**Hand-over: telepresence humanoid on a boom**

I visited the robotics workshop of a technical college. They tour science festivals with a wearable rig that reads its wearer's movements. They now need the machine that copies the wearer: a larger-than-life humanoid, carried by a boom from a free-standing pedestal. They want one, with no repeat planned.

What they need:

- At least 2 m tall, copying arms, gripping hands, head, waist and both legs.
- 0.5 kg in each hand, at any reach.
- It steps round the pedestal through at least 150°, and sinks and rises at least 100 mm on its own legs. The boom's movement must not tip the trunk.
- All movement stays inside a fenced circle of 3 m radius. The pedestal is at most 1.2 m across, with no floor fixings. Total mass is at most 300 kg.
- Visitors stand close by. If the boom swings the trunk into somebody, the steady push stays under 150 N.
- Stops at the wearer, at an attendant and on the machine. Drives are dead within 0.1 s, and trunk, arms and legs hold their pose. A trapped person must be freed with the motors off.
- Supply: one earthed 230 V, 16 A socket, with 3,000 W for the drives.
- Their rig brings Ethernet on an M12 X-coded plug and a two-channel stop loop on an M12 B-coded plug.
- Indoors and dry, about 20 show days a year of six hours each.
- They do their own repairs, with a saw, a drill press and hand tools.

The price aim is 90,000 euros complete. We are a sheet-metal and machine shop that keeps inch-size stock, and there is no money in this job for moulds or press tools.

## Design

### What the figure weighs on its legs

I allow 63 kg for figure and boom head, centred 1.2 m from the post. On bent legs the shin leans about 29°, so the knee sits 0.26 m off the ankle. Carrying everything would take 63 × 9.81 × 0.26 = 160 N m at one knee. The boom must carry nearly all of it.

| Choice | Alternative | Why it loses |
|---|---|---|
| Parallelogram, pins 54 mm apart | Single beam | The trunk would tip 9° over the standing travel, or need a levelling drive |
| Ballast on the tail | Spring under the boom | Without the tail's 52 kg, the centre of mass is at 63 × 1.2 / 188 = 0.40 m; even a 1.2 m pedestal tips at about 0.41 m |
| Linear actuators at hip and knee | 100 W rotary servos | 35 N m rated, against 47 and 40 N m wanted |
| Slew by 4:1 belt | Servo straight on the spindle | 35 N m needs 1.4 s to reach 20°/s, and nothing slips when somebody is hit |

### Boom and pedestal

The front arm is 770 mm and the tail 750 mm. In a parallelogram only pin distances count for balance. A tail of 52 kg leaves (63 × 770 − 52 × 750) / 770 = 12 kg, or 121 N, on the feet. A standing knee then sees 121 × 0.26 = 31 N m of its 40, and all 40 with 0.5 kg in each hand and the shin at the ankle's 35° limit; the drive's peak is 60 N m. The tail upright is solid 88.9 mm steel bar: rear link, ballast and stand for the control box in one.

The figure hangs 0.5 m ahead of the front pins. That is 310 N m, or 5.7 kN of push and pull in the beams. Each 16 × 16 mm bronze bush carries half, 11 MPa.

The whole machine's centre lies (63 × 1.2 − 52 × 0.82) / 240 = 0.14 m off the post. Six feet on a 430 mm radius put the nearest tipping edge at 0.34 m. The remaining 0.2 m is worth about 480 N m. A 150 N push at 1.6 m takes half of that.

The post is 69.85 × 4.76 mm tube. The offset bends it with 324 N m, which is 22 MPa.

### Swinging among visitors

The slew servo gives 25 N m, so 100 N m at the post. Boom and figure have about 139 kg m², and reach 20°/s in 0.5 s. The pulley sits on a clutch set to 28 N m. The boom therefore gives way at 112 N m, which is 99 N at the waist axis, 1.13 m out. Two tapered roller bearings 44 mm apart take 324 / 0.044 = 7.4 kN each. Rubber buffers end the slew at 90° each way, and that half turn lets the cords hang in loops without a slip ring.

### Torque, joint by joint

Masses here are estimates.

| Joint | Needs | Has |
|---|---|---|
| Shoulder | 4 kg at 0.4 m plus 0.5 kg at 0.87 m: 20 N m | 35 N m; crossed-roller bearing for 124 N m |
| Elbow | 1.8 kg at 0.26 m plus 0.5 kg at 0.46 m: 7 N m | 12 N m |
| Grip | 4.9 N held | 1.5 / (0.08 + 0.10) = 8 N from each side; 10 N at friction 0.6 |
| Waist pitch | 25 kg at 0.45 m, bowed 25°, plus both arms forward: 87 N m | two 1,100 N actuators on at least 70 mm: over 150 N m, rated at 120 |
| Hip pitch | 8.5 kg at 0.6 m, raised 70°: 47 N m | 60 N m |
| Hip roll | the same leg at 25°, its centre 0.34 m outside the roll axis: 28 N m | 35 N m |

Waist and ankles share one universal joint: a sawn cross block with two bores 40 mm apart and a pair of actuators beside it. Slow pivots run in oil-filled bronze bushes on steel sleeves or pins. At 20 show days a year ball bearings would earn nothing there, and the college can press in a new bush.

### What each family is made of

With one machine and no tooling money, shapes must come from flat blanks, bar, tube and printing. The price aim settles this: limbs are pairs of laser-cut plates joined by posts, blocks or a sleeve, not milled housings.

| Pieces | Material | Process, and what it asks |
|---|---|---|
| Pedestal, mast, beams, boom head | S235 steel | Laser, brake, saw, welding; pivot holes reamed after welding |
| Torso, pelvis | S235 tube and plate | Sawn, laser cut, welded |
| Slew housing and spindle | C45 steel | Turned; bearing seats need it |
| Yaw shaft | S355 steel | Turned; it must weld to the waist |
| Limb plates, soles | 6061-T6, 3.04 to 9.53 mm | Laser, reamed; kept flat |
| Shin sleeves | 5052-H32 | Laser, brake; this alloy bends tightly |
| Skirt | 5052-H32 | Spun; the one piece that needs a former |
| Pivot blocks, yaw deck | 6061-T6 | Milled; bores in line |
| Control box | DC01, 1.52 mm | Folded |
| Shells, hub cover, slew guard | PA12 | Nylon powder printing, 2.5 to 3.5 mm walls; bosses reach the frame |
| Treads, finger pads | rubber, silicone | Laser from sheet |

### Bought drives, leads and stops

All 31 drives are bought, run on 48 V and carry their own driver and encoder. All but the grips have spring brakes, so the pose holds without power. The legs, once braked, also hold the boom. Flanged bushes, bearings and most of the shoulder screws are standard sizes.

At their ratings the drives draw about 50 A, or 2.4 kW, from a 3,000 W supply. Two contactors in series cut them off. A selector and a hold-to-run button lift the brakes of one limb from a separate 24 V supply while the motors stay dead.

The upper body's drive leads leave the box for one loom along the upper beam; the legs' leads lie beside it. The loom crosses the waist as a single free loop, because a clip there would pull tight in a bow. Limb drives are chained plug to plug. The rig's two plugs have their own sockets on the box.

### Building and servicing

1. Weld the pedestal, bolt in the post, shim the slew bearings on the bench and bolt on the cartridge.
2. Pin the beams to the mast, then tail and boom head. A lock pin holds the tilt.
3. Mount the box, the pelvis, then each finished leg.
4. Lower in the waist with its yaw bearings, then torso, arms and neck, each wired before its shells close.
5. Lay the loom and the leads along the boom, with the hub cover off for the plugs; test earth and stops, stow the lock pin.

The slew guard splits across the spindle and comes off under the mast. A hatch in the boom head reaches the yaw gears.

### Verdict on each target

- **Height, 2 m:** met, 2.29 m on bent knees.
- **0.5 kg a hand:** met by the torques above; grip friction to be tested.
- **150° round the post:** met, 180°.
- **100 mm on its legs, trunk not tipped:** met, 120 mm between straight legs and the lower tilt stop.
- **3 m circle:** met, 2.6 m at the toe of a raised leg.
- **Pedestal 1.2 m, no fixings:** met, 1.03 m.
- **300 kg:** met on an estimate of 240 kg; to be weighed.
- **150 N at the trunk:** met for the boom's own push, missed once the feet add theirs. The boom alone gives about 105 N while the trunk faces forward. When it is turned, leaned back and tilted as far as it goes, a shoulder comes to 0.84 m from the post, and 4 × 28 / 0.84 = 133 N. The control box, also nearer the post, pushes with 137 N at its middle. A clutch at 32 N m would make these 152 and 156 N; 28 N m still passes the servo's 25 N m. The clutch's scatter is to be measured, since a slip at 31.5 N m already makes 150 N at that shoulder. The feet, with 121 N on them, can push the trunk sideways as well: at friction 0.6 that is 73 N, and 105 + 73 = 178 N. Before release I must work out a cap on the sideways torque of hips and ankles, or a weaker slew drive and clutch; then the steady push is to be measured while they step. The first blow is to be tested.
- **Stops:** met, with buttons on the box, the boom head and the attendant's pendant, and a socket for the rig's own loop.
- **Dead in 0.1 s:** to be tested; about 40 ms for the contactors and 20 ms for the stored charge.
- **Pose held, person freed:** met for trunk, arms and legs while the mains is on. In a power cut they still hold, but their brakes can't be lifted: the release needs a battery, which isn't in the model yet. Missed for the grips, which go limp and drop what they hold. Each thumb needs a closing spring that keeps hold of 0.5 kg without power, yet lets a caught finger be freed by hand; its strength has to be worked out, since the servo must open against it.
- **230 V, 16 A, 3,000 W:** met at the ratings. Peaks of 85 A would be 4.1 kW, and overload the socket for up to 4 s. Before the first show I therefore set the computer to cap the drives' total at 3,000 / 48 = 62 A, which slows the figure when many joints pull hard at once. The breaker is to be tested.
- **Rig's plugs:** met, with an M12 X-coded socket for Ethernet and a B-coded one for the stop loop.
- **Show days:** bush wear and the loom's bending at the waist are to be tested.
- **Own repairs:** met for plates, pins and flanged bushes. Turned, folded and printed parts, such as the actuators' eye bushes and the shells, must come from us as spares. The pivot blocks' dowel holes are reamed together with their beam or plates, so those are replaced as sets.
- **90,000 euros:** not costed; parts, drives and labour are to be priced before release. Flat blanks, printed shells and the three-purpose tail bar serve it.

Two more trade-offs are mine. After the clutch slips, the slew must be zeroed again on a buffer. The soles have no contact sensors, so foot position comes from the joint encoders and the tilt sensor.

The model that follows has no thumb springs and no battery for the brake release yet. I won't release it until both are worked out and drawn in, and the steady push of boom and feet together is brought under 150 N.

design.py (build123d, millimetres) builds the pieces and their assembly, and ends with product, the parts list, where each made piece names the folder of its shop programs. Part 1 of 5:

FILE: design.py
"""Telepresence humanoid on a counterweighted parallelogram boom.

The post stands on the origin and the figure faces -x; its left side is -y.
A limb's own frame has x to the back and z up along the limb. Side plates are drawn
flat, with their y along the limb. Outlines are corners (x, y) or (x, y, radius).
"""
import math
from contextlib import contextmanager
from itertools import combinations

from build123d import *


# ---- Stock and fits
SKIN_T, THIN, BEAM_T, MID, THICK, SLAB, HEAVY, PLATE = 1.52, 3.04, 3.42, 4.76, 6.35, 7.94, 9.53, 12.7
CLEAR = {3: 3.4, 4: 4.5, 5: 5.5, 6: 6.6, 8: 9, 10: 11, 12: 13.5}
PITCH = {3: 0.5, 4: 0.7, 5: 0.8, 6: 1, 8: 1.25, 10: 1.5, 12: 1.75}
LEAD, PIN_LEAD = 0.5, 0.3  # lead-in of bores and shaft ends, and of holes that a head or washer bears round
PIN_PLAY, EYE_PLAY = 0.04, 0.2  # come off every pin, and off the width of every eye
SEAT_FIT, JOURNAL_FIT = 0.01, 0.01  # bearing seats are K7, journals k6
SLEW_SEAT_FIT, SLEW_JOURNAL_FIT = 0.035, 0.03  # N7 and n6, for the slew's turning load
PILOT_PLAY, FRAME_PLAY = 0.03, 0.2  # off a servo's pilot and dowel; a side, where a block enters bent and painted sheet
WALL, CALF_WALL, BOSS_FLOOR = 2.5, 3.5, 4  # printed shells
SEAM_W, SEAM_DEEP = 3, 0.8

# ---- Pose, in degrees from the upright stance; pairs are left (-1) and right (1)
SLEW, TILT, LEAN, NOD = -60, 8, 7, 3  # the slew's middle lies so that the boom's front never comes down over the guard's nose
HIP_BEND, KNEE_BEND = {-1: 18, 1: 9}, {-1: 47, 1: 37.2}
ARM_SWING, ELBOW_BEND = {-1: 9, 1: 12}, {-1: 107, 1: 71}
WRIST_BEND, GRIP_OPEN = {-1: -24, 1: -4}, {-1: 0, 1: 9}

# ---- Ranges, in degrees from the upright stance
SLEW_END, TILT_END = 90, 12
RANGE = {"waist yaw": (-40, 40), "waist pitch": (-10, 25), "waist roll": (-15, 15),
         "neck yaw": (-60, 60), "neck pitch": (-25, 25), "neck roll": (-15, 15),
         "shoulder pitch": (-40, 120), "shoulder roll": (0, 90), "arm twist": (-60, 60), "elbow": (0, 120),
         "forearm twist": (-80, 80), "wrist": (-45, 45), "grip": (0, 80),
         "hip roll": (-5, 25), "hip pitch": (-25, 70), "knee": (0, 100), "ankle pitch": (-25, 35), "ankle roll": (-10, 10)}

# ---- Standard parts
BUTTON_HEAD = {3: (5.7, 1.65), 4: (7.6, 2.2), 5: (9.5, 2.75), 6: (10.5, 3.3), 8: (14, 4.4)}  # ISO 7380
CAP_HEAD = {3: 5.5, 6: 10, 8: 13, 10: 16, 12: 18}  # ISO 4762
SUNK_HEAD = 2.24  # ISO 10642, times the thread
KEY_SIZE = {3: 2, 4: 2.5, 5: 3, 6: 4, 8: 5, 10: 6, 12: 8}
LOCK_NUT = {6: (10, 5.2, 7), 8: (13, 6.8, 9.2), 10: (16, 8.4, 11.4), 12: (18, 10.8, 14.4)}  # ISO 7040
WASHER = {6: (6.4, 12, 1.6), 8: (8.4, 16, 1.6), 10: (10.5, 20, 2), 12: (13, 24, 2.5)}  # ISO 7089
SHOULDER = {8: (13, 5.5, 6, 11), 10: (16, 7, 8, 13), 12: (18, 9, 10, 16), 16: (24, 11, 12, 18)}  # ISO 7379: head, its height, thread, its length
PALM_BEARING = (8, 16, 5, 18, 1.1)  # F688: bore, outside, width, flange, its thickness
DOWEL_SEAT = {d: d - 0.02 for d in (5, 6, 8, 10)}  # m6 dowels are pressed in
BUSH_TIGHT, BUSH_PLAY = 0.035, 0.04  # r7 outside, H7 to F7 inside once pressed
SLEEVE_PLAY = 0.03  # comes off the sleeves that run in these bushes: f8
PALM_SEAT = PALM_BEARING[1] - SEAT_FIT
SPACER_D = {8: 10.5, 10: 24, 25: 31, 40: 46}  # the last passes inside the cages of the 32008 X, which stand proud of the cones
SLEW_BEARING, YAW_BEARING = (40, 68, 19), (25, 47, 12)  # 32008 and 6005
SLEW_SEAT, YAW_SEAT = SLEW_BEARING[1] - SLEW_SEAT_FIT, YAW_BEARING[1] - SEAT_FIT
BUSH = (16, 20, 16, 24, 2)  # ISO 2795: bore, outside, length, flange, its thickness
PIVOT_BUSH = {12: (16, 22, 16, 28, 3), 8: (12, 16, 8, 20, 2)}  # by pin; they run on a steel sleeve that the pin clamps in its fork
EYE_BUSH_WALL, EYE_COLLAR, CLAMP_GAP = 2, 4, 0.1  # a side; a fork closes by the gap before it clamps
TAPPING_D, TAPPING_PILOT, RING_SCREW_D, RING_SCREW_PILOT = 4.2, 3.3, 2.9, 2.3
TAPPING_HEAD = {TAPPING_D: (8, 3.1), RING_SCREW_D: (5.5, 2.4)}  # ISO 7049
STOP_HOLE = 22.3  # IEC 60947-5-1

# ---- Servos: square case with tapped sides or back, output flange with pilot and dowel (diameter, radius) on its own bearing
FLANGE_H, FLANGE_SUNK, FLANGE_TAP = 4, 8, 11
LARGE = dict(side=70, length=76, corner=8, flange=50, out=25, pilot=16, dowel=(6, 19), proud=6, mount=40, screw=5, deep=12, sockets=[(0, -16), (0, 16)])
MEDIUM = dict(side=50, length=70, corner=5, flange=38, out=18, pilot=10, dowel=(4, 13), proud=5, mount=28, screw=4, deep=8, sockets=[(-12, -12), (12, -12)])
SMALL = dict(side=36, length=56, corner=3, flange=28, out=13, pilot=8, dowel=(3, 10), proud=2.5, mount=22, screw=3, deep=7, sockets=[])
GRIP = dict(side=28, length=25, corner=3, flange=22, out=10, pilot=6, dowel=(3, 8), proud=4, mount=18, screw=3, deep=6, sockets=[])
FLAT = dict(LARGE, side=80, length=46, corner=18, sockets=[])
SERVO = {"Large": LARGE, "Medium": MEDIUM, "Small": SMALL, "Grip": GRIP, "Flat": FLAT}
SOCKET = (10, 3, 7)  # keyed plug for supply and bus: in the back where "sockets" lists them, else in both flanks

# ---- Linear actuators, measured from the rear eye; "motor" is its offset beside the screw, "can" the depth of a bare motor and its gearbox's length
STRONG = dict(pin=10, eye=26, wide=16, neck=20, body=36, motor=40, tube=34, rod=16)
SLIM = dict(pin=8, eye=20, wide=12, neck=16, body=28, motor=0, tube=22, rod=12)
ACTUATOR = {"Hip": dict(STRONG, shut=193, stroke=80, case=140, end=172, motor=50, can=(56, 30)),  # like the other strong ones, it is 110 or more longer than its stroke
            "Knee": dict(STRONG, shut=280, stroke=170, case=140, end=240),
            "Waist": dict(STRONG, shut=296, stroke=134, case=155, end=200, neck=26, eye=30, wide=8, ball=(22, 25, 13)),  # ball, its width and collar: it tilts 33 degrees
            "Ankle": dict(SLIM, shut=295, stroke=75, case=130, end=160, wide=6, ball=(14, 9, 10.5)),
            "Elbow": dict(SLIM, shut=210, stroke=70, case=130, end=160),
            "Neck": dict(SLIM, shut=118, stroke=40, case=84, end=96, body=24, tube=18, rod=10)}
DAMPER = dict(STRONG, shut=204, stroke=30, case=150, end=160, body=28, motor=0, tube=22, rod=10)
PISTON = 10

# ---- Pedestal
BASE_H, BASE_TOP_R, BASE_FOOT_R, SKIRT_GAP, SKIRT_BEND, SKIRT_HOLE = 135, 458, 513, 5, 8, 72
ARCH_ANGLE, ARCH_H, ARCH_TURN = 114, 80, -6  # two arches to lift it by
BASE_PLATE_R, BASE_LEG_R, BASE_LEG_AT = 450, 430, (23, 63, 138)  # each leg has another opposite
SKIRT_SCREWS = {6: (315, 15), 8: (375, 60)}  # by thread: radius and first angle
BASE_LEG_D, BASE_FOOT_D, BASE_FOOT_H = 38.1, 50, 14
BASE_PLATE_Z = BASE_H - THIN - PLATE
BASE_LEG_L = BASE_PLATE_Z - BASE_FOOT_H
POST_D, POST_WALL, POST_TOP = 69.85, 4.76, 837
POST_SOCKET_D, POST_SOCKET_BORE, POST_SOCKET_L, SOCKET_FLOOR_D, POST_PLUG_UP, POST_SCREW_R = 95.25, 60.325, 80, 108, 4, 19
POST_FOOT = BASE_PLATE_Z - POST_SOCKET_L
PLUG_AT, PLUG = (95, -25), (56, 36, 34)  # the mains plug lies on the skirt
PENDANT_R, PENDANT_TURN, PENDANT = 2300, 51, (110, 70, 60)  # laid down behind the post, beyond the reach of tail and hands
GUARD_R, GUARD_NOSE_R, GUARD_NOSE, GUARD_TURN, GUARD_H, GUARD_SLOPE, GUARD_WALL = 150, 55, 261, 112, 89, 24, 3
GUARD_SCREWS, GUARD_NOTCH = [(-98, 98), (-98, -98), (160, 87), (160, -87)], (115, -114)
GUARD_RING_D, GUARD_RING_SCREW_R, GUARD_BOSS_H = 160, 68, 7
SLEW_Z = POST_TOP + HEAVY
HOUSING_D, HOUSING_H, HOUSING_FLANGE, HOUSING_SCREW_R = 84, 63, (120, 10), 51
SPINDLE_HEAD, SPINDLE_NECK, SPINDLE_CAP, SLEW_SHIM = (82, 20), (50, 17), 6, 0.5
BELT_PITCH, BELT_W, BELT_BACK, WHEEL_TEETH, PULLEY_TEETH = 10, 25, 2, 72, 18  # AT10
WHEEL_R, PULLEY_R = (round(n * BELT_PITCH / math.tau - 0.93, 1) for n in (WHEEL_TEETH, PULLEY_TEETH))
WHEEL_SCREW_R, WHEEL_RIM_BORE, PULLEY_H, CLUTCH_D, SERVO_SHIFT = 33, 150, 32, 46, 2
SLEW_STOP_R, STRIKER, STRIKER_SCREW, STOP_BLOCK = 100, (44.45, 50.8, 46), 15, (25.4, 44.45, 52)
SLEW_BUFFER, SLEW_BUFFER_Z = (40, 30, 23), 30  # diameter, length, stud
WHEEL_Z = SLEW_Z + HOUSING_H + SPINDLE_NECK[1] - PLATE
MAST_Z = WHEEL_Z + PLATE + SPINDLE_HEAD[1]

# ---- Boom; the mast's outline is measured from its lower pin
PIVOT_X, PIVOT_Z, PIN_GAP, BOOM_FRONT, BOOM_TAIL = 70, 1042, 54, 770, 750
HUB_D, HUB_L = 31.75, 88.9
BEAM_IN, BEAM_WEB, BEAM_EDGE, BEAM_END, BEAM_NOTCH, BEAM_R = 93.2, 25, 26, 25, 58, 4
BEAM_SLOT = (-135, 0, 64)
BEAM_RELIEF = (100, 30)  # length and depth; leaves a finger its 25 mm (ISO 13854) under the box at any tilt
MAST_W, MAST_FOOT_L, MAST_SCREWS, BUFFER_D = 60, 80, (48, 28), 30
MAST_BASE = MAST_Z + HEAVY - PIVOT_Z
BUFFER_X = -(PIN_GAP / 2 * math.cos(math.radians(TILT_END)) + BEAM_WEB - BEAM_T - BUFFER_D / 2) / math.sin(math.radians(TILT_END))
BUFFER_PIN, WEB_PAD, WEB_PAD_X = 10, (78, 82), -176  # a pad backs each web where the buffer meets it
MAST_EYE, BEAM_EYE, DAMPER_LUG_L, LOCK_X, LOCK_PIN, LOCK_STOWED = (44, 50), (262, 38), 110, -115, (12, 88), (380, 28)
LOCK_EYE_R, LOCK_LUG_L = 14, 56
MAST_OUTLINE = [(-105, MAST_BASE), (-35, MAST_BASE), (-35, -45, 30), (-10, -20, 10), (20, -20, 18), (20, 20, 10), (57, 38, 11), (57, 62, 11), (0, 74.4, 19), (-30, 66, 30),
                (BUFFER_X - 11, 36, 9), (BUFFER_X - 11, 16, 9), (LOCK_X - LOCK_EYE_R, 13, 5), (LOCK_X - LOCK_EYE_R, -26, LOCK_EYE_R), (-105, -50, 10)]
SENSOR_AT, SENSOR, SENSOR_SCREW = (270, 26), (36, 26, 14), 24  # reads the tilt
CLIP_AT, CLIP_SIDE, LOOM_D, CLIP_H, CLIP_TAB = (-640, -290, 60, 410), -14, 26, 19, 13
LEAD_CLIP, LEAD_CLIP_H = 17, 18  # bore, and its height
TAIL_DOWN, TAIL_UP, TAIL_SCREWS = 480, 96, 56

# ---- Control box, measured from the middle of its underside
BOX_W, BOX_H, BOX_D, BOX_R, BOX_RELIEF, LID_LIP = 480, 350, 130, 1.6, 0.3, 24
POWER_PORTS, BUS_PORTS, PENDANT_PORT = [(-90, 297 - 36 * k) for k in range(7)], [(25, 319 - 30 * k) for k in range(5)], (153, 233)
# Each kind of socket has a coding of its own, and two of a kind are wired and fused alike: thread, plug's diameter
BOX_SOCKETS = {"Leg socket": (16, 20, POWER_PORTS[:2]), "Hub socket": (16, 20, POWER_PORTS[2:4]), "Drive socket": (12, 15, POWER_PORTS[4:6]),
               "Panel socket": (12, 15, [POWER_PORTS[6], BUS_PORTS[1]]), "Network socket": (12, 15, BUS_PORTS[::4]), "Stop socket": (12, 15, BUS_PORTS[2:4]),
               "Pendant socket": (12, 15, [PENDANT_PORT])}
SOCKET_IN, SOCKET_OUT = 12, 34
LINK_PORTS, LINK_PORT_D = [(-40, 286), (-40, 175)], 12
LID_SCREW_Z = (40, 175, 310)
SEAT = (116, 440)  # spreads the box's load and trims the balance
SEAT_BACK, SEAT_SCREW_Y = BOX_D / 2 - SKIN_T, (-150, 150)  # the lid is screwed to the seat's back edge, and so ties the walls down
SUPPLY, SUPPLY_AT, SUPPLY_SCREWS = (41, 326, 107), (14, -20), (25, 270)
INLET, INLET_AT, STOP_AT = (32, 56), (-15, 115), (0, 260)
CONNECTOR_AT, CONNECTOR_L, CONNECTOR_DROOP = (0, -13, 14), 66, 40  # on the inlet
RELEASE_AT = {"Release button": (-35, 200), "Release selector": (35, 200)}  # on the lid
RAIL_Y, RAIL_Z, RAIL_L, RAIL_SCREW, EARTH_AT = -170, (182, 280), 130, 59, (-215, 60)
RAIL_DEVICES = [[("Contactor", -30), ("Contactor", 16), ("Logic fuse", 46)], [("Brake chopper", -30), ("Logic supply", 10), ("Safety relay", 40)]]
DEVICE = {"Contactor": (45, 58, 73), "Logic fuse": (12, 60, 70), "Brake chopper": (45, 90, 100), "Logic supply": (32, 90, 100), "Safety relay": (22.5, 99, 110)}
CONTACTOR_STUD = (10, 8, 28)  # diameter, height and pitch of the main terminals
COMPUTER, COMPUTER_AT, VESA = (36, 110, 100), (155, 296), 75
FUSE_BOARD, FUSE_BOARD_AT, HUB_BOARD, BOARD_T, BOARD_RIM, BOARD_POST = (130, 180), (155, 122), (44, 110), 2.4, 5, 8
FUSE_FEED, FUSE_OUTLETS = (-45, 20), [(45, 62.5 - 25 * k) for k in range(6)]  # on the board
HUB_FEED, HUB_OUTLETS = (5.9, -38), [(8, 38 - 19 * k) for k in range(4)]  # neck, hand, arm, waist actuator
VENT_Y, VENT_Z, VENT = (-150, -70, 10), (40, 55, 70, 85, 100, 115, 130), (70, 6)  # air inlets
FAN_AT, FAN, FAN_SCREWS, FAN_SLOTS = (150, 260), (120, 25), 105, (60, 86, 104, 112, 114, 112, 104, 86, 60)

# ---- Boom head, measured from the lower front pin
NOSE_X, HEAD_TOP, HEAD_FLOOR = -430, 287, 30
HEAD_IN = HUB_L - 2 * THIN
HEAD_BACK = [(-338, HEAD_TOP), (-250, HEAD_TOP), (-250, 135), (-190, 93), (-55, 79)]
HEAD_BELLY = [(-312, HEAD_FLOOR), (-230, -32), (-55, -25)]
HEAD_TONGUE = [(22, -20, 20), (22, 74, 20)]
HEAD_PORT, HEAD_PORT_D, BELLY_PORT, HEAD_FLOOR_L = (-325, 158), 25, 55, 116
HEAD_EAR, HEAD_EAR_HOLE, HEAD_LEAD_CLIPS = [(-286, HEAD_TOP), (-286, 330, 16), (-250, 330, 16)], ((-268, 312), 16), [(-314, 264), (-305, 61)]
LOOM_PILLAR_Z, LOOM_PILLAR, DOUBLER_T, DOUBLER = 272, 30, 1.21, [(-46, -24, 1), *HEAD_TONGUE, (-46, 78, 1)]
CLEAT_AT, CLEAT = (-314, -22), (60, 6, 12)
HATCH, HATCH_AT, HATCH_LAP, HEAD_STOP_AT = (110, 118), (-340, 154), 13, (-308, 185)  # on the far side; the cover carries the stop button
DECK_H, DECK_LIP, DECK_PLAY, DECK_LEAD = 63.5, 5, FRAME_PLAY, 1  # its lip lies on the skin's rim
DECK_BOLTS, DECK_SCREW_Z, DATUM_PIN, DATUM_DEEP = [(20, -22), (66, -22), (43, -50)], (-36, -56), (70, -30), 12
YAW_STOP_R, YAW_STOP_END, YAW_GROOVE, YAW_RING = 33, 42, (9.525, 6), 3
YAW_MODULE, YAW_TEETH, YAW_FACE, YAW_BACKLASH, YAW_HUB = 1.5, (25, 50), 14, 0.1, (36, 8)
YAW_CENTRES = YAW_MODULE * sum(YAW_TEETH) / 2
DECK_L = YAW_CENTRES + MEDIUM["side"] / 2
YAW_KEY, YAW_KEY_DEPTH, YAW_KEYWAY, YAW_KEYWAY_W = (8, 7, 18), 4, YAW_BEARING[0] / 2 + 3.3, 8.04  # DIN 6885
YAW_CAP, YAW_GEAR_BORE, PINION_HUB = (32, 4), YAW_BEARING[0] + 0.03, (33, 2)

# ---- Pelvis and legs
HIP_X, HIP_Z, HIP_Y, ROLL_Y, ROLL_UP = -567, 173, 145, 75, 47
PELVIS_TUBE, PELVIS_WALL, PELVIS_X, PELVIS_BOLTS, PELVIS_PLATE = 44.45, 3.175, -587, (-18, 22), (72, 206)
PELVIS_PINS, PELVIS_PIN_L, PELVIS_PIN_HOLE = [(2, -11), (2, 11)], 20, 8.02  # one round and one diamond, so that their pitch may stray
DIAMOND_HEAD, DIAMOND_SHANK = (8, 6), (10, 6)  # diameter and length
FORK_GAP, BLOCK_W, CROSS_GAP, CROSS_END = 38.1, 31.75, 40, 17
BLOCK_NOSE, BLOCK_SHANK, BLOCK_SCREWS, BLOCK_DOWELS = 19, (44, 36, 72), [(13, 44), (-13, 64)], [(-13, 44), (13, 64)]
HIP_EYE, HIP_BEAM_Z, HIP_BEAM_BACK, HIP_BEAM_IN, HIP_DOUBLER_L = (-227, 47), (33, 79), 24, FORK_GAP + 2 * FRAME_PLAY, 87
THIGH_L, SHIN_L, LEG_W = 555, 530, 50
THIGH_EYE, KNEE_EYE, SHIN_EYE, CALF_EYE = (8, -52), (45, -215), (42, -105), (45, -200)
THIGH_POSTS, THIGH_CLIP, CALF_MOUNTS = [(0, -205), (0, -430)], (-14, -385), [(42, -135), (42, -170)]
THIGH_MOUNTS, CALF_FOOT, SHIN_SLOT = [(0, -270), (54, -392)], (30, -382), ((-8, -398), (12, 125))
SLEEVE_Z, SLEEVE_SCREWS = (-322, -147), [(-3, -175), (-3, -300)]
POSTS = {"Leg post": (15.875, FORK_GAP, 6), "Arm post": (9.525, MEDIUM["side"], 4),
         "Forearm post": (9.525, SMALL["side"], 4), "Palm post": (9.525, 64, 4)}  # diameter, length, thread
TREAD_T, ANKLE_ROLL_H, ANKLE_LUG_W, ANKLE_LUG_SCREW = 6, 40, 44, 13
SOLE_HALF = 46
SOLE_OUTLINE = [(-286, -20, 5), (-258, -SOLE_HALF, 5), (85, -SOLE_HALF, 5), (112, -18, 5), (112, 18, 5), (85, SOLE_HALF, 5), (-258, SOLE_HALF, 5), (-286, 20, 5)]
HEEL_X, HEEL_Y, HEEL_SCREWS, FOOT_MOUNTS, HEEL_MOUNTS = 55, 26, (52, 74), (-248, -50), (35, 70)

# ---- Waist, measured from the yaw axis on top of the boom head
WAIST_BEAM, WAIST_BEAM_X, WAIST_LIFT, WAIST_WALL = (FORK_GAP, 44.45), (-168, 22), 7, 3.175
YAW_SHAFT_D, YAW_COLLAR_D = 28, 32
WAIST_PIN = (-98, 113)
WAIST_CHEEK = [(-125, 18, 3), (-25, 18, 3), (-25, 55, 5), (-70, 90, 20), (-72, 135, 22), (-123, 135, 22)]
STRUT, STRUT_WALL = 25.4, 2.1
WAIST_ARM_X, WAIST_ARM_TURN, WAIST_ARM_L, WAIST_STUD = -150, 60, 135, 120

# ---- Torso, measured from the waist's roll pin
SPINE, SPINE_FOOT, RIB_Z, RIB_HALF, RIB_EYE, STRUT_Y = 50.8, 30, 250, 135, 120, (85, 150)
SHOULDER_X, SHOULDER_Y, SHOULDER_Z, PITCH_FACE = 34, 285, 520, 231
KEEL = [(0, 40), (0, RIB_Z - STRUT / 2), (-62, RIB_Z - STRUT / 2, 3), (-78, 150, 20), (-50, 62, 20)]
SHELF_Z = SHOULDER_Z - LARGE["side"] / 2
SHELF_HALF = [(-188, 34, 8), (-160, 34, 8), (-140, 16, 20), (-54, 16, 20), (-54, 170, 10), (2, 224, 8), (66, 224, 8), (66, 150, 20), (34, 90, 40)]
CHEST_MOUNTS, HUB_BOARD_Z, SPINE_CLIP_Z, SHELF_CLIP = [(-174, -20), (-174, 20)], {-1: 365, 1: 250}, 150, (18, 85)
HUB_COVER_Z, HUB_COVER_DEEP, HUB_COVER_SCREWS = (175, 445), 50, [(14, 183), (14, 437)]

# ---- Arms
YOKE_W, YOKE_R, HANGER_DROP = 60, 10, 50
UPPER_L, FORE_L, ARM_W, ARM_TOP = 405, 330, 46, -66
ELBOW_EYE, FORE_EYE, DOWEL_L = (-12, -160), (-17.5, -30), 45
SLIM_FORKS = MEDIUM["side"], SMALL["side"]  # gaps at the rear and front eyes of the elbow's and the neck's actuators
ARM_POST, ARM_MOUNTS, FORE_POST, FORE_MOUNTS = (14, -340), [(8, -200), (8, -300)], (-8, -140), [(0, -105), (0, -205)]
FORE_SLOT = (10, -163), (8, 70)
FORE_OUTLINE = [(-20, 20, 19), (20, 20, 19), (28, -60, 40), (21, -285, 3), (-21, -285, 3), (-22, -70, 30), (-30, -36, 10), (-29, -20, 10), (-20, -8, 10)]
WRIST_REACH, WRIST_W, WRIST_R = 34, 44, 6
CREST = [(-34, 13, 0), (18, 13, 0), (14, 13, 14), (-36, 8, 78), (-72, 8, 74), (-50, 13, 24)]
CREST_SCREWS = (-16, 4)

# ---- Hands, measured from the wrist; digits from their own pivots
PALM_GAP, PALM_POST, FINGER_Y, KNUCKLE, TIE_L = POSTS["Palm post"][1], (-30, -14), 22, (-5, -62), 50
GRIP_MODULE, GRIP_TEETH, DIGIT_Z = 2, 24, -57
DIGIT_X = GRIP_MODULE * GRIP_TEETH / 2
MESH_GAP, MESH_WALL, MESH_CHEEK_R, MESH_HALF, MESH_BRIDGE = 7.6, 2, 29.5, 34, (24, 51)  # the guard over the teeth
MESH_FOOT_X, MESH_FOOT_W, MESH_SCREW = 4, 7, 12
MESH_SCREWS = [(MESH_FOOT_X, DIGIT_Z + way * MESH_SCREW) for way in (-1, 1)]
PALM_OUTLINE = [(-30, 26, 4), (26, 22, 10), (52, -55, 8), (36, -76, 8), (-40, -74, 8), (-42, -40, 20)]
FINGER_OUTLINE = [(-21, 0), (-17, -70, 12), (29, -136, 1.5), (33, -132, 1.5), (7, -68, 10), (8, -15)]
THUMB_OUTLINE = [(21, 8), (33, 2, 4), (8, -68, 12), (-21, -96, 1.5), (-25, -92, 1.5), (-8, -60, 10), (-8, -15)]
PAD_T, PALM_PLUG_D = 4.5, 20  # the pads meet when the hand is shut
FINGER_PAD, THUMB_PAD = [(0, -30), (50, -30), (50, -121), (30, -129), (0, -68)], [(0, -30), (-40, -30), (-40, -81.8), (-22, -91.4), (0, -62)]  # what each pad spans

# ---- Neck, measured from the yaw servo's flange; head, from the pitch pivot
NECK_X, NECK_BLOCK, NECK_SCREW = 10, (38.1, MEDIUM["side"], 19.05), 12
NECK_PIVOT, NECK_EYE, NECK_POSTS, HEAD_EYE, HEAD_ROLL = (-8, 148), (-30, 33), [(50, 135), (13, 40)], (-41, 23), (-78, 62)
NECK_OUTLINE = [(-19, 1, 2), (21, 1, 2), (25, 78, 20), (70, 121, 6), (69, 149, 6), (20, 156, 30), (-22, 164, 12), (-20, 62, 15), (-43, 42, 10), (-41, 22, 10), (-19, 12, 5)]
NECK_WINDOW = (14, 112)
CRADLE_OUTLINE = [(16, -14, 13), (12, 30, 10), (-20, 82, 5), (-68, 82, 5), (-68, 42, 5), (-50, 10, 10), (-12, -14, 10)]
HEAD_PLATE, HEAD_MOUNT_Z = (70, 42, 122), (54, 112)
CAMERA, CAMERA_AT, LENS, LENS_Y, LENS_HOLE = (28, 84, 32), (-190, 74), (14, 5), 31, 18  # it looks out through the face
CAMERA_SCREW_Y, CAMERA_SCREW_Z = 12, 113
STALK_AT, STALK_D, STALK_L, STALK_TILT = (16, 182), 5, 64, 14

# ---- Faceted shells: corners (x, half width, z), and the side outline that they are trimmed to
HEAD_CORNERS = [(-63, 22, 230), (-138, 24, 220), (-228, 16, 101), (-230, 16, 47), (-179, 14, -65), (-162, 22, -78), (-7, 35, 212), (33, 45, 156), (34, 50, 96),
                (19, 50, 35), (-166, 85, 141), (-63, 85, 171), (-168, 105, 67), (-86, 105, 85), (-153, 65, -58), (-96, 70, -47), (-89, 97, 26), (-93, 40, -64)]
HEAD_SEAM = (-86, 85), (40, 97)
HEAD_NOTCH = [(-89, 26), (40, 37), (40, -95), (-96, -95)]
COLLAR_Z, COLLAR = 594, [(-47, 22), (-20, 54)]  # the rim of the neck's opening
THROAT = [(-152, 54), (-96, 80), (-60, 66), (-55, 24)]  # the opening before it, over which the jaw swings at a full nod
CHEST_CORNERS = [(-226, 22, 456), (-203, 28, 522), (-162, 50, 545), *((x, y, COLLAR_Z) for x, y in COLLAR), (-84, 130, 528), (-111, 150, 410),
                 (-196, 90, 371), (-201, 35, 368), (-214, 72, 473), (-30, 110, 540)]
CHEST_SIDE = [(-240, 360), (-240, 605), (-20, COLLAR_Z), (-35, 552), (-84, 528), (-111, 410), (-196, 372)]
ARM_CORNERS = [(-46, 35, -138), (6, 62, -138), (75, 35, -126), (73, 38, -265), (8, 66, -275), (49, 40, -397), (16, 52, -362), (-33, 52, -332), (-83, 18, -268), (-67, 18, -200), (-36, 55, -140)]
ARM_PORT_Z = -205
ARM_SIDE = [(-90, -143), (10, -142), (80, -127), (80, -392), (48, -396), (16, -358), (-33, -328), (-90, -258)]
FORE_CORNERS = [(-27, 24, -288), (-14, 40, -288), (27, 42, -288), (34, 22, -288), (-42, 16, -231), (-58, 15, -169), (-56, 30, -105), (-36, 42, -48),
                (-14, 58, -101), (30, 55, -103), (15, 44, -46), (38, 27, -56), (39, 20, -161)]
FORE_SIDE = [(-65, -286), (45, -286), (45, -60), (15, -49), (-31, -52), (-65, -78)]
THIGH_CORNERS = [(-58, 50, -11), (-4, 63, -50), (35, 46, -38), (55, 57, -118), (-87, 76, -154), (5, 98, -214), (53, 81, -216), (-142, 44, -222), (-123, 56, -157), (-153, 18, -195),
                 (-104, 18, -402), (-93, 48, -437), (21, 85, -413), (112, 55, -343), (108, 54, -418), (-67, 18, -507), (-32, 36, -555), (31, 52, -527)]
THIGH_SIDE = [(-87, -154), (-58, -13), (-4, -52), (35, -40), (53, -118), (53, -216), (49, -298), (111, -343), (107, -418), (89, -442), (29, -525), (-32, -553), (-170, -500), (-170, -190), (-123, -159)]
THIGH_SLOT, THIGH_INNER_TOP = (42, -228), -160
CALF_CORNERS = [(24, 52, -94), (84, 29, -58), (101, 49, -186), (26, 66, -170), (58, 38, -460), (14, 49, -460), (88, 24, -62)]
CALF_SIDE = [(26, -96), (84, -61), (110, -60), (110, -395), (64, -395), (42, -458), (15, -458), (28, -170)]
CALF_SLOT = (22, -150)
FOOT_CORNERS = [(-300, 24, 3), (-298, 24, 26), (-262, 24, 68), (-104, 28, 112), (-20, 34, 134), (-266, 54, 3), (-264, 52, 50), (-20, 58, 3), (-20, 60, 68)]
FOOT_SIDE = [(-310, 3), (-22, 3), (-22, 72), (-56, 130), (-310, 130)]
TOE_SEAM = (-266, 0), (-261, 80)
FOOT_SLOT = (-100, 38)
HEEL_CORNERS = [(16, 54, 3), (16, 56, 130), (52, 54, 124), (88, 54, 3), (88, 52, 54), (122, 22, 3), (122, 22, 44)]
HEEL_SIDE = [(18, 3), (130, 3), (130, 40), (74, 50), (66, 80), (48, 120), (18, 127)]

# ---- Turns that point a piece's z along a direction
UP, DOWN, LEFT, RIGHT, FRONT, BACK = Rot(0, 0, 0), Rot(180, 0, 0), Rot(90, 0, 0), Rot(-90, 0, 0), Rot(0, -90, 0), Rot(0, 90, 0)
SIDE, SIDE_NAME = {-1: LEFT, 1: RIGHT}, {-1: "left", 1: "right"}


# ======== Features that many pieces share

def square(pitch, x=0, y=0, tall=None):
    """Four points round (x, y)."""
    return [(x + i * pitch / 2, y + j * (tall or pitch) / 2) for i in (-1, 1) for j in (-1, 1)]


def polar(radius, angle):
    return radius * math.cos(math.radians(angle)), radius * math.sin(math.radians(angle))


def ring(radius, first=45):
    return [polar(radius, first + 90 * k) for k in range(4)]


def six(radius):
    return [polar(radius, 60 * k) for k in range(6)]


def mount_z(servo):
    """The middle of a servo's side holes, from its flange's face."""
    return -FLANGE_H - servo["length"] / 2


def outline(corners, mode=Mode.ADD):
    """Adds a polygon to the open sketch, with a radius at each corner that names one."""
    face = Face(Wire.make_polygon([c[:2] for c in corners]))
    for x, y, radius in (c for c in corners if len(c) > 2):
        face = face.fillet_2d(radius, [face.vertices().sort_by_distance((x, y, 0))[0]])
    add(face if face.normal_at().Z > 0 else -face, mode=mode)


def drill(points, d, on=UP, depth=None, lead=0.0):
    """Holes in the open part: right through, or to a depth below the face `on`; lead is a chamfer at that face."""
    with Locations([on * Pos(*p) for p in points]):
        if depth:
            Cylinder(d / 2, depth, align=(Align.CENTER, Align.CENTER, Align.MAX), mode=Mode.SUBTRACT)
        else:
            Cylinder(d / 2, 4000, mode=Mode.SUBTRACT)
        if lead:
            Cone(d / 2, d / 2 + lead, lead, align=(Align.CENTER, Align.CENTER, Align.MAX), mode=Mode.SUBTRACT)


def blind_seat(d, depth, on):
    """In the open part, for a pin that is pressed to its floor; it ends in the drill's point."""
    drill([(0, 0)], DOWEL_SEAT[d], on, depth)
    with Locations(on * Pos(0, 0, -depth)):
        Cone(0, DOWEL_SEAT[d] / 2, 0.3 * DOWEL_SEAT[d], align=(Align.CENTER, Align.CENTER, Align.MAX), mode=Mode.SUBTRACT)


def rod(d, z0, z1, on=UP, mode=Mode.ADD):
    with Locations(on * Pos(0, 0, (z0 + z1) / 2)):
        Cylinder(d / 2, abs(z1 - z0), mode=mode)


def flange_holes(servo, face):
    """In the open part, for a servo's flange: screws, pilot, and the dowel toward the face's x."""
    drill(square(servo["out"]), CLEAR[servo["screw"]], face)
    drill([(0, 0)], servo["pilot"], face)
    drill([(servo["dowel"][1], 0)], servo["dowel"][0], face)


def slot(middle, size):
    """Cuts an upright slot in the open sketch."""
    with Locations(middle):
        SlotOverall(size[1], size[0], rotation=90, mode=Mode.SUBTRACT)


def block(xs, ys, zs, mode=Mode.ADD):
    with Locations(Pos(*(sum(span) / 2 for span in (xs, ys, zs)))):
        Box(*(abs(b - a) for a, b in (xs, ys, zs)), mode=mode)


def turned(profile):
    """Revolves corners (diameter, z) or (diameter, z, chamfer) about z into the open part."""
    points, corners = [Vector(c[0] / 2, 0, c[1]) for c in profile], []
    for k, (p, c) in enumerate(zip(points, profile)):
        near = (points[k - 1], points[(k + 1) % len(points)])
        corners += [p + (q - p).normalized() * c[2] for q in near] if len(c) > 2 else [p]
    revolve(Face(Wire.make_polygon(corners)), Axis.Z)


def tube_section(w, h, wall):
    with BuildSketch() as section:
        RectangleRounded(w, h, 1.5 * wall)
        RectangleRounded(w - 2 * wall, h - 2 * wall, 0.5 * wall, mode=Mode.SUBTRACT)
    return section.sketch


def tooth(module, teeth, angle, backlash):
    """One involute tooth, pointing along the angle."""
    pitch = module * teeth / 2
    base, root, tip = pitch * math.cos(math.radians(20)), pitch - 1.25 * module, pitch + module
    involute = lambda r: math.tan(a := math.acos(min(base / r, 1))) - a
    half = lambda r: math.degrees((math.pi * module / 2 - backlash) / (2 * pitch) + involute(pitch) - involute(r))
    low = max(base, root)
    flanks = [[Vector(*polar(r, angle + way * half(r))) for r in (low, (low + tip) / 2, tip)] for way in (-1, 1)]
    feet = [Vector(*polar(root - 0.5, angle + way * half(low))) for way in (-1, 1)]
    edges = [Edge.make_three_point_arc(*flank) for flank in flanks] + [Edge.make_line(foot, flank[0]) for foot, flank in zip(feet, flanks)]
    face = Face(Wire([*edges, Edge.make_line(*feet), Edge.make_line(flanks[0][2], flanks[1][2])]))
    return face if face.normal_at().Z > 0 else -face


def k_factor(radius, t):
    return 0.38 if radius <= t else 0.43 if radius <= 3 * t else 0.5


def allowance(radius, t, angle=90):
    return math.radians(abs(angle)) * (radius + k_factor(radius, t) * t)


def folded(flat, t, bends):
    """A flat blank after the brake. Bends, outermost first: (way to the flange, where the bend starts, angle, inside radius)."""
    solid = Solid.extrude(flat.face(), (0, 0, t))
    for way, start, angle, radius in bends:
        way, zone = Vector(*way), allowance(radius, t, angle)
        axis = Axis(way * start + Vector(0, 0, t + radius if angle > 0 else -radius), way.cross(Vector(0, 0, 1)) * math.copysign(1, angle))
        base = solid.split(Plane(way * start, z_dir=way), Keep.BOTTOM)
        flange = solid.split(Plane(way * (start + zone), z_dir=way), Keep.TOP)
        cut = [f for f in base.faces() if abs(f.center().dot(way) - start) < 1e-4 and f.normal_at().dot(way) > 0.99]
        solid = base.fuse(*(Solid.revolve(f, abs(angle), axis) for f in cut), flange.translate(way * -zone).rotate(axis, abs(angle))).clean().solid()
    return solid


def facets(corners):
    """The planes of the convex body through the corners and their mirror images."""
    points, found = [Vector(x, side * y, z) for x, y, z in corners for side in (-1, 1)], []
    middle = sum(points, Vector()) / len(points)
    raw = [tuple(p) for p in points]
    for a, b, c in combinations(points, 3):
        normal = (b - a).cross(c - a)
        if normal.length > 1e-6:
            normal = normal.normalized() * math.copysign(1, normal.dot(a - middle))
            (i, j, k), height = normal, normal.dot(a)
            if all(i * x + j * y + k * z < height + 1e-6 for x, y, z in raw) and all(normal.dot(f.z_dir) < 0.999999 for f in found):
                found.append(Plane(a, z_dir=normal))
    return found


def gem(planes, inset=0.0, open_to=()):
    """A block trimmed to the planes, moved in by inset; facets that look toward open_to are left untrimmed."""
    solid = Solid.make_box(1600, 1600, 1600, Plane((-800, -800, -800)))
    for plane in planes:
        if all(plane.z_dir.dot(Vector(*way).normalized()) < 0.8 for way in open_to):
            solid = solid.split(plane.offset(-inset), Keep.BOTTOM).solid()
    return solid


def side_prism(corners):
    return Solid.extrude(Face(Wire.make_polygon([(x, -400, z) for x, z in corners])), (0, 800, 0))


def seam(planes, start, end):
    """A groove round the open shell's outside, between two points of its side view."""
    across = Vector(start[1] - end[1], end[0] - start[0]).normalized() * SEAM_W / 2
    strip = [tuple(Vector(*p) + across * way)[:2] for p, way in ((start, -1), (end, -1), (end, 1), (start, 1))]
    add(side_prism(strip) - gem(planes, SEAM_DEEP), mode=Mode.SUBTRACT)


def bosses(skin, points, seat, screw, side):
    """Hollow bosses from the open shell's skin to the frame at `seat` from the middle, each for one screw."""
    head = BUTTON_HEAD[screw][0] + 1
    for x, z in points:
        on = Pos(x, 0, z) * SIDE[side]
        add(skin & Solid.make_cylinder(head / 2 + WALL, 200, Plane(on * Pos(0, 0, seat))))
        rod(head, seat + BOSS_FLOOR, 300, on, Mode.SUBTRACT)
        rod(CLEAR[screw], seat, 300, on, Mode.SUBTRACT)


# ======== Shells, printed in PA12 and painted

def make_head_shell(side):
    planes = facets(HEAD_CORNERS)
    skin = gem(planes)
    with BuildPart() as shell:
        add(skin)
        add(gem(planes, WALL), mode=Mode.SUBTRACT)
        add(side_prism(HEAD_NOTCH), mode=Mode.SUBTRACT)
        seam(planes, *HEAD_SEAM)
        rod(LENS_HOLE, 0, 60, Pos(CAMERA_AT[0], side * LENS_Y, CAMERA_AT[1]) * FRONT, Mode.SUBTRACT)
        bosses(skin, [(HEAD_ROLL[0] - SLAB / 2, z) for z in HEAD_MOUNT_Z], HEAD_PLATE[0] / 2, 4, side)
        split(bisect_by=Plane((0, 0.1 * side, 0), z_dir=(0, side, 0)))
        if side < 0:  # seat for the stalk
            add(skin & Solid.make_cylinder(6, 30, Plane(stalk_seat() * Pos(0, 0, -14))))
            rod(STALK_D + 0.1, -12, 30, stalk_seat(), Mode.SUBTRACT)
    return shell.part


def stalk_seat():
    return Pos(STALK_AT[0], -10, STALK_AT[1]) * Rot(0, 90 - STALK_TILT, 0)


def make_stalk():
    with BuildPart() as stalk:
        rod(STALK_D, -12, STALK_L)
        with Locations((-6, 0, STALK_L), (6, 0, STALK_L)):
            Sphere(9, rotation=(0, 90, 0))
    return stalk.part


def make_chest_shell():
    planes = facets(CHEST_CORNERS)
    skin = gem(planes)
    with BuildPart() as shell:
        add(skin)
        add(gem(planes, WALL, [(1, 0, -0.6), (0.4, 0, -1), (1, 0, 0.3), (0.3, 0, 1)]), mode=Mode.SUBTRACT)
        for x, y in CHEST_MOUNTS:
            add(skin & Solid.make_cylinder(6, 100, Plane((x, y, SHELF_Z))))
        drill([(x, -y) for x, y in CHEST_MOUNTS], TAPPING_PILOT, Pos(0, 0, SHELF_Z) * DOWN, 16)
        with BuildSketch(Plane.XY.offset(SHELF_Z)):
            for rim in (COLLAR, THROAT):
                outline([(x, side * y) for side in SIDE for x, y in rim[::side]])
        extrude(amount=COLLAR_Z - SHELF_Z, mode=Mode.SUBTRACT)
        add(side_prism(CHEST_SIDE), mode=Mode.INTERSECT)
    return shell.part


def make_shoulder_crest():
    with BuildPart() as crest:
        add(gem(facets(CREST)))
        drill([(x, 0) for x in CREST_SCREWS], CLEAR[4])
        drill([(x, 0) for x in CREST_SCREWS], 8.6, Pos(0, 0, 100 + BOSS_FLOOR), 100)
    return crest.part


def make_hub_cover():
    """Straddles the spine's back over both hub boards; the leads leave by notches in its ends and flanks."""
    half, back, (low, high) = SPINE / 2 + FRAME_PLAY, SPINE / 2 + HUB_COVER_DEEP, HUB_COVER_Z
    with BuildPart() as cover:
        block((6, back + WALL), (-half - WALL, half + WALL), (low - WALL, high + WALL))
        chamfer(cover.edges().group_by(Axis.X)[-1], 2)
        block((0, back), (-half, half), (low, high), Mode.SUBTRACT)
        block((0, half), (-half, half), (low - 5, high + 5), Mode.SUBTRACT)
        block((0, half + CLIP_H + LOOM_D / 2), (-LOOM_D / 2, LOOM_D / 2), (low - 5, low), Mode.SUBTRACT)
        block((0, back - 12), (-half + 4, half - 4), (high, high + 5), Mode.SUBTRACT)
        for side, z in HUB_BOARD_Z.items():
            block((0, back - 12), (0, side * SPINE), (z + HUB_OUTLETS[3][1] - 36, z + HUB_OUTLETS[3][1] - 20), Mode.SUBTRACT)
        for z in range(low + 25, high - 10, 20):  # vents
            block((back - 1, back + 5), (-15, 15), (z - 2, z + 2), Mode.SUBTRACT)
        drill(HUB_COVER_SCREWS, CLEAR[3], LEFT)
    return cover.part


def make_arm_shell(side):
    planes = facets(ARM_CORNERS)
    skin = gem(planes)
    with BuildPart() as shell:
        add(skin)
        add(gem(planes, WALL, [(0, 0, 1), (-0.6, 0, -1)]), mode=Mode.SUBTRACT)
        rod(14, 60, 90, Pos(0, 0, ARM_PORT_Z) * BACK, Mode.SUBTRACT)  # the forearm's lead leaves here
        bosses(skin, ARM_MOUNTS, MEDIUM["side"] / 2 + THIN, 3, side)
        add(side_prism(ARM_SIDE), mode=Mode.INTERSECT)
        split(bisect_by=Plane((0, 0.1 * side, 0), z_dir=(0, side, 0)))
    return shell.part


def make_forearm_shell(side):
    """Covers the outer side only."""
    planes = facets(FORE_CORNERS)
    skin = gem(planes)
    with BuildPart() as shell:
        add(skin)
        add(gem(planes, WALL, [(0, 0, 1), (0, 0, -1)]), mode=Mode.SUBTRACT)
        socket = FORE_TWIST_Z + FLANGE_H + SMALL["length"] - SOCKET[2]
        block((20, 60), (-20 * side, 7 * side), (socket - 7, socket + 7), Mode.SUBTRACT)  # way for the plug
        bosses(skin, FORE_MOUNTS, SMALL["side"] / 2 + MID, 4, side)
        add(side_prism(FORE_SIDE), mode=Mode.INTERSECT)
        split(bisect_by=Plane((0, -10 * side, 0), z_dir=(0, side, 0)))
    return shell.part


def make_thigh_shell(side, outer):
    """The outer half rises into a guard beside the hip; the inner one stops under the hip servo."""
    planes = facets(THIGH_CORNERS)
    skin = gem(planes)
    with BuildPart() as shell:
        add(skin)
        add(gem(planes, WALL, [(0, 0, 1), (-0.9, 0, 0.45), (1, 0, 0), (0, 0, -1), (0.8, 0, -0.6)]), mode=Mode.SUBTRACT)
        bosses(skin, THIGH_MOUNTS, FORK_GAP / 2 + THICK, 5, side)
        add(side_prism(THIGH_SIDE), mode=Mode.INTERSECT)
        block((-200, 0), (-THIGH_SLOT[0], THIGH_SLOT[0]), (THIGH_SLOT[1], 0), Mode.SUBTRACT)  # way for the hip beam
        split(bisect_by=Plane((0, 0.1 * side, 0), z_dir=(0, side, 0)))
        if not outer:
            split(bisect_by=Plane.XY.offset(THIGH_INNER_TOP), keep=Keep.BOTTOM)
    return shell.part


def make_calf_shell():
    planes = facets(CALF_CORNERS)
    skin = gem(planes)
    with BuildPart() as shell:
        add(skin)
        add(gem(planes, CALF_WALL, [(-1, 0, 0), (0, 0, 1), (0, 0, -1)]), mode=Mode.SUBTRACT)
        for side in SIDE:
            bosses(skin, CALF_MOUNTS, FORK_GAP / 2 + THICK, 5, side)
            bosses(skin, [CALF_FOOT], FORK_GAP / 2 + THICK + BOARD_POST, 3, side)
        add(side_prism(CALF_SIDE), mode=Mode.INTERSECT)
        block((60, 120), (-CALF_SLOT[0], CALF_SLOT[0]), (CALF_SLOT[1], 0), Mode.SUBTRACT)  # way for the knee's rod
    return shell.part


def make_foot_shell():
    planes = facets(FOOT_CORNERS)
    skin = gem(planes)
    with BuildPart() as shell:
        add(skin)
        add(gem(planes, WALL, [(1, 0, 0), (0, 0, -1)]), mode=Mode.SUBTRACT)
        for side in SIDE:
            bosses(skin, [(x, TREAD_T + THICK / 2) for x in FOOT_MOUNTS], SOLE_HALF, 3, side)
        add(side_prism(FOOT_SIDE), mode=Mode.INTERSECT)
        seam([plane for plane in planes if plane.z_dir.Z > -0.9], *TOE_SEAM)
        block((FOOT_SLOT[0], 0), (-FOOT_SLOT[1], FOOT_SLOT[1]), (50, 200), Mode.SUBTRACT)  # way for the shin
    return shell.part


def make_heel_shell():
    planes = facets(HEEL_CORNERS)
    skin = gem(planes)
    with BuildPart() as shell:
        add(skin)
        add(gem(planes, WALL, [(-1, 0, 0), (0, 0, -1), (0.4, 0, 1), (1, 0, 0.9)]), mode=Mode.SUBTRACT)
        for side in SIDE:
            bosses(skin, [(x, TREAD_T + THICK / 2) for x in HEEL_MOUNTS], SOLE_HALF, 3, side)
        add(side_prism(HEEL_SIDE), mode=Mode.INTERSECT)
    return shell.part


def teardrop(inset=0.0, big=GUARD_R, small=GUARD_NOSE_R):
    """The plan of the slew guard, or of the belt in it, with its nose along x."""
    big, small = big - inset, small - inset
    turn = math.degrees(math.acos((big - small) / GUARD_NOSE))
    a, b, c, d = (Vector(*polar(r, way * turn)) + Vector(x, 0) for r, x, way in ((big, 0, 1), (big, 0, -1), (small, GUARD_NOSE, -1), (small, GUARD_NOSE, 1)))
    return Face(Wire([Edge.make_three_point_arc(a, (-big, 0), b), Edge.make_line(b, c), Edge.make_three_point_arc(c, (GUARD_NOSE + small, 0), d), Edge.make_line(d, a)]))


def make_slew_guard(way):
    """Split across the spindle, so that it comes off under the mast."""
    with BuildPart() as guard:
        extrude(teardrop(), GUARD_H, dir=(0, 0, 1))
        chamfer(guard.edges().group_by(Axis.Z)[-1], GUARD_SLOPE)
        with BuildPart(mode=Mode.SUBTRACT) as room:
            extrude(teardrop(GUARD_WALL), GUARD_H - GUARD_WALL, dir=(0, 0, 1))
            chamfer(room.edges().group_by(Axis.Z)[-1], GUARD_SLOPE - 2)
            drill(GUARD_SCREWS, 22, Pos(0, 0, 24), 24)  # leaves the bosses
            drill(six(GUARD_RING_SCREW_R), 10, Pos(0, 0, GUARD_H), GUARD_BOSS_H)
        drill([(0, 0)], SPINDLE_HEAD[0] + 4)
        drill([(x, -y) for x, y in GUARD_SCREWS], TAPPING_PILOT, DOWN, 16)
        drill(six(GUARD_RING_SCREW_R), RING_SCREW_PILOT)
        drill([GUARD_NOTCH], 14, Pos(0, 0, 12), 12)  # the servo's lead leaves here
        split(bisect_by=Plane((0.3 * way, 0, 0), z_dir=(way, 0, 0)))
    return guard.part

def make_guard_ring():
    with BuildPart() as part:
        rod(GUARD_RING_D, 0, THIN)
        drill([(0, 0)], SPINDLE_HEAD[0] + 4)
        drill(six(GUARD_RING_SCREW_R), CLEAR[3])
    return part.part


# ======== Pedestal

def skirt_wall():
    """The spun wall in section, upside down: its outer line, from the middle to the rim."""
    return [(0, 0), (BASE_TOP_R, 0), (BASE_FOOT_R, BASE_H - SKIRT_GAP)]


def make_skirt():
    _, (r0, _), (r1, h) = skirt_wall()
    slope = math.atan2(h, r1 - r0)
    with BuildPart() as skirt:
        with BuildSketch(Plane.XZ):
            outline([(SKIRT_HOLE / 2, 0), (r0, 0, SKIRT_BEND + THIN), (r1, h), (r1 - THIN * math.sin(slope), h + THIN * math.cos(slope)),
                     (r0 - THIN * math.tan(slope / 2), THIN, SKIRT_BEND), (SKIRT_HOLE / 2, THIN)])
        revolve(axis=Axis.Z)
        with BuildSketch(Plane.XY.offset(BASE_H - ARCH_H)):
            for middle in (-90, 90):
                outline([polar(BASE_PLATE_R, middle - ARCH_ANGLE / 2), polar(BASE_PLATE_R, middle + ARCH_ANGLE / 2), *(polar(2 * r1, middle + way * ARCH_ANGLE / 2) for way in (1, -1))])
        extrude(amount=ARCH_H, mode=Mode.SUBTRACT)
        for d, (radius, first) in SKIRT_SCREWS.items():
            drill(ring(radius, ARCH_TURN - first), CLEAR[d])
    return skirt.part


def base_legs():
    return [polar(BASE_LEG_R, angle + turn) for angle in BASE_LEG_AT for turn in (0, 180)]


def make_base_plate():
    with BuildPart() as plate:
        with BuildSketch():
            Circle(BASE_PLATE_R)
        extrude(amount=PLATE)
        drill([(0, 0)], POST_D + 0.65)
        drill(base_legs(), CLEAR[8], Pos(0, 0, PLATE), PLATE, (8 * SUNK_HEAD - CLEAR[8]) / 2)
        for d, spots in SKIRT_SCREWS.items():
            drill(ring(*spots), d)
    return plate.part


def make_base_leg():
    with BuildPart() as leg:
        rod(BASE_LEG_D, 0, BASE_LEG_L)
        drill([(0, 0)], 8, Pos(0, 0, BASE_LEG_L), 22)
        drill([(0, 0)], 12, DOWN, 32)
    return leg.part


def make_post_socket():
    with BuildPart() as socket:
        turned([(POST_D + 0.25, 0), (POST_SOCKET_D, 0), (POST_SOCKET_D, POST_SOCKET_L), (POST_D + 0.25, POST_SOCKET_L, 1)])
    return socket.part


def make_post_disc(d, hole):
    """The socket's floor, and the plug in the post's foot that four screws draw down to it."""
    with BuildPart() as disc:
        rod(d, 0, PLATE)
        drill(ring(POST_SCREW_R), hole)
    return disc.part


def make_socket_floor():
    return make_post_disc(SOCKET_FLOOR_D, CLEAR[8])


def make_post_plug():
    return make_post_disc(POST_D - 2 * POST_WALL - 0.3, 8)


def make_post():
    with BuildPart() as post:
        with BuildSketch():
            Circle(POST_D / 2)
            Circle(POST_D / 2 - POST_WALL, mode=Mode.SUBTRACT)
        extrude(amount=POST_TOP - POST_FOOT)
    return post.part


def make_stop_block():
    with BuildPart() as part:
        Box(*STOP_BLOCK, align=(Align.MIN, Align.CENTER, Align.MIN))
        drill([(SLEW_BUFFER_Z, 0)], 8, FRONT)
    return part.part


def make_slew_striker():
    """Hangs under the wheel, and meets a buffer at each end of the slew."""
    with BuildPart() as striker:
        Box(*STRIKER, align=(Align.CENTER, Align.CENTER, Align.MAX))
        drill([(0, way * STRIKER_SCREW) for way in (-1, 1)], 8, UP, 22)
    return striker.part


def make_slew_plate():
    with BuildPart() as plate:
        extrude(teardrop(), HEAVY, dir=(0, 0, 1))
        drill([(0, 0)], SPINDLE_NECK[0] + 6)
        drill(ring(HOUSING_SCREW_R), CLEAR[8])
        drill(GUARD_SCREWS, CLEAR[4])
        drill(square(FLAT["mount"], GUARD_NOSE), FLAT["screw"] + 2 * SERVO_SHIFT)  # the servo shifts to tension the belt
    return plate.part


def make_slew_housing():
    seat, wide, (flange, thick) = SLEW_SEAT, SLEW_BEARING[2], HOUSING_FLANGE
    with BuildPart() as housing:
        turned([(seat, 0, LEAD), (flange, 0, LEAD), (flange, thick, LEAD), (HOUSING_D, thick), (HOUSING_D, HOUSING_H, LEAD), (seat, HOUSING_H, LEAD),
                (seat, HOUSING_H - wide), (seat - 6, HOUSING_H - wide), (seat - 6, wide), (seat, wide)])
        drill(ring(HOUSING_SCREW_R), 8)
    return housing.part


def make_slew_spindle():
    (head, head_h), (neck, neck_h), journal, end = SPINDLE_HEAD, SPINDLE_NECK, SLEW_BEARING[0] + SLEW_JOURNAL_FIT, LEAD - HOUSING_H
    with BuildPart() as spindle:
        turned([(0, end), (journal, end, 1), (journal, 0), (neck, 0, LEAD), (neck, neck_h), (head, neck_h, LEAD), (head, neck_h + head_h, LEAD), (0, neck_h + head_h)])
        drill([(0, 0)], 12, Pos(0, 0, end) * DOWN, 26)
        drill(square(MAST_SCREWS[0], tall=MAST_SCREWS[1]), 8, Pos(0, 0, neck_h + head_h), 15)
        drill(six(WHEEL_SCREW_R), 6)
    return spindle.part


def make_end_cap(d, thick, screw):
    with BuildPart() as cap:
        turned([(CLEAR[screw], 0), (d, 0, LEAD), (d, thick, LEAD), (CLEAR[screw], thick)])
    return cap.part


SLEW_SPACER_L = HOUSING_H - 2 * SLEW_BEARING[2] - SLEW_SHIM


def make_slew_spacer():
    """Between the cones, so that the end screw clamps them and leaves the rollers alone. It is 0.5 to 1.3 shorter than their gap:
    that is measured with the cups pressed in, and shims in steps of 0.05 make up the rest, for 0 to 0.05 of preload."""
    with BuildPart() as spacer:
        rod(SPACER_D[SLEW_BEARING[0]], 0, SLEW_SPACER_L)
        drill([(0, 0)], SLEW_BEARING[0] + 0.2)
    return spacer.part


def make_slew_wheel(rim=False):
    """The rim is welded under the wheel, tooth on tooth, to take the belt's width."""
    with BuildPart() as wheel:
        with BuildSketch():
            Circle(WHEEL_R)
            with PolarLocations(WHEEL_R, WHEEL_TEETH):  # AT10 tooth gaps
                Polygon((1, -4.2), (1, 4.2), (-2.4, 2.6), (-2.4, -2.6), align=None, mode=Mode.SUBTRACT)
        extrude(amount=PLATE)
        if rim:
            drill([(0, 0)], WHEEL_RIM_BORE)
        else:
            drill([(0, 0)], SPINDLE_NECK[0] + 0.4)
            drill(six(WHEEL_SCREW_R), CLEAR[6])
        drill([(-SLEW_STOP_R, way * STRIKER_SCREW) for way in (-1, 1)], CLEAR[8], Rot(0, 0, GUARD_TURN + SLEW))
    return wheel.part


# ======== Boom

def make_mast_foot():
    with BuildPart() as foot:
        with BuildSketch():
            RectangleRounded(MAST_FOOT_L, MAST_W, 3)
        extrude(amount=HEAVY)
        drill(square(MAST_SCREWS[0], tall=MAST_SCREWS[1]), CLEAR[8])
    return foot.part


def make_mast_cheek():
    with BuildPart() as cheek:
        with BuildSketch():
            outline(MAST_OUTLINE)
        extrude(amount=THICK)
        drill([(0, 0), (0, PIN_GAP)], HUB_D + 0.25)
        drill([(BUFFER_X, PIN_GAP / 2)], BUFFER_PIN)
        drill([MAST_EYE], DAMPER["pin"])
        drill([polar(LOCK_X, TILT)], LOCK_PIN[0] + 0.5)  # the lock pin holds the boom at its standing height
    return cheek.part


def make_pivot_hub():
    with BuildPart() as hub:
        turned([(BUSH[1], 0, LEAD), (HUB_D, 0), (HUB_D, HUB_L), (BUSH[1], HUB_L, LEAD)])
    return hub.part


def flat_at(half, t, radius, height):
    """Where a point of a flange, at that height over the web's outer face, lies in the blank. half: the web's inner half width."""
    return half - radius + allowance(radius, t) + height - t - radius


def beam_blank(lower):
    at = lambda height: flat_at(BEAM_IN / 2, BEAM_T, BEAM_R, height)
    notch, edge = at(BEAM_T + BEAM_R + 1), at(BEAM_WEB + BEAM_EDGE)
    half, end = [(BEAM_NOTCH - BOOM_FRONT, notch, 3), (-BOOM_FRONT - BEAM_END, notch, 16), (-BOOM_FRONT - BEAM_END, edge, 24)], BOOM_TAIL + BEAM_END
    if lower:
        half += [(end, edge, 24), (end, notch, 16), (BOOM_TAIL - BEAM_NOTCH, notch, 3)]
    else:
        half += [(end, edge, 18), (end, notch, 24), (BOOM_TAIL, notch), (BOOM_TAIL - BEAM_RELIEF[0], at(BEAM_RELIEF[1]), 16)]
    with BuildSketch() as flat:
        outline(half + [(x, -y, *r) for x, y, *r in reversed(half)])
        if lower:  # the mast passes through
            with Locations((sum(BEAM_SLOT[:2]) / 2, 0)):
                RectangleRounded(BEAM_SLOT[1] - BEAM_SLOT[0], BEAM_SLOT[2], 3, mode=Mode.SUBTRACT)
    return flat.sketch, BEAM_T, [((0, way), BEAM_IN / 2 - BEAM_R, 90, BEAM_R) for way in (-1, 1)]


def make_beam(lower):
    with BuildPart() as beam:
        add(folded(*beam_blank(lower)))
        drill([(x, BEAM_WEB) for x in (-BOOM_FRONT, 0, BOOM_TAIL)], BUSH[0], LEFT)
        if lower:
            drill([(LOCK_X, -BEAM_WEB)], LOCK_PIN[0] + 0.5, Pos(0, BEAM_IN / 2 + BEAM_T, 0) * RIGHT, BEAM_T)
        else:
            drill([(x, -CLIP_SIDE) for x in CLIP_AT] + [(SENSOR_AT[0] + way * SENSOR_SCREW, -SENSOR_AT[1]) for way in (-1, 1)], 4)
            drill([(LOCK_STOWED[0], -LOCK_STOWED[1])], LOCK_PIN[0] + 0.5)
    return beam.part


def make_web_pad():
    with BuildPart() as pad:
        with BuildSketch():
            RectangleRounded(*WEB_PAD, 6)
        extrude(amount=MID)
    return pad.part


def make_damper_lug():
    (x, z), floor = BEAM_EYE, BEAM_T - BEAM_WEB
    with BuildPart() as part:
        with BuildSketch():
            outline([(x - DAMPER_LUG_L / 2, floor), (x + DAMPER_LUG_L / 2, floor), (x + 10, z + 13, 12), (x - 10, z + 13, 12)])
        extrude(amount=THICK)
        drill([BEAM_EYE], DAMPER["pin"])
    return part.part
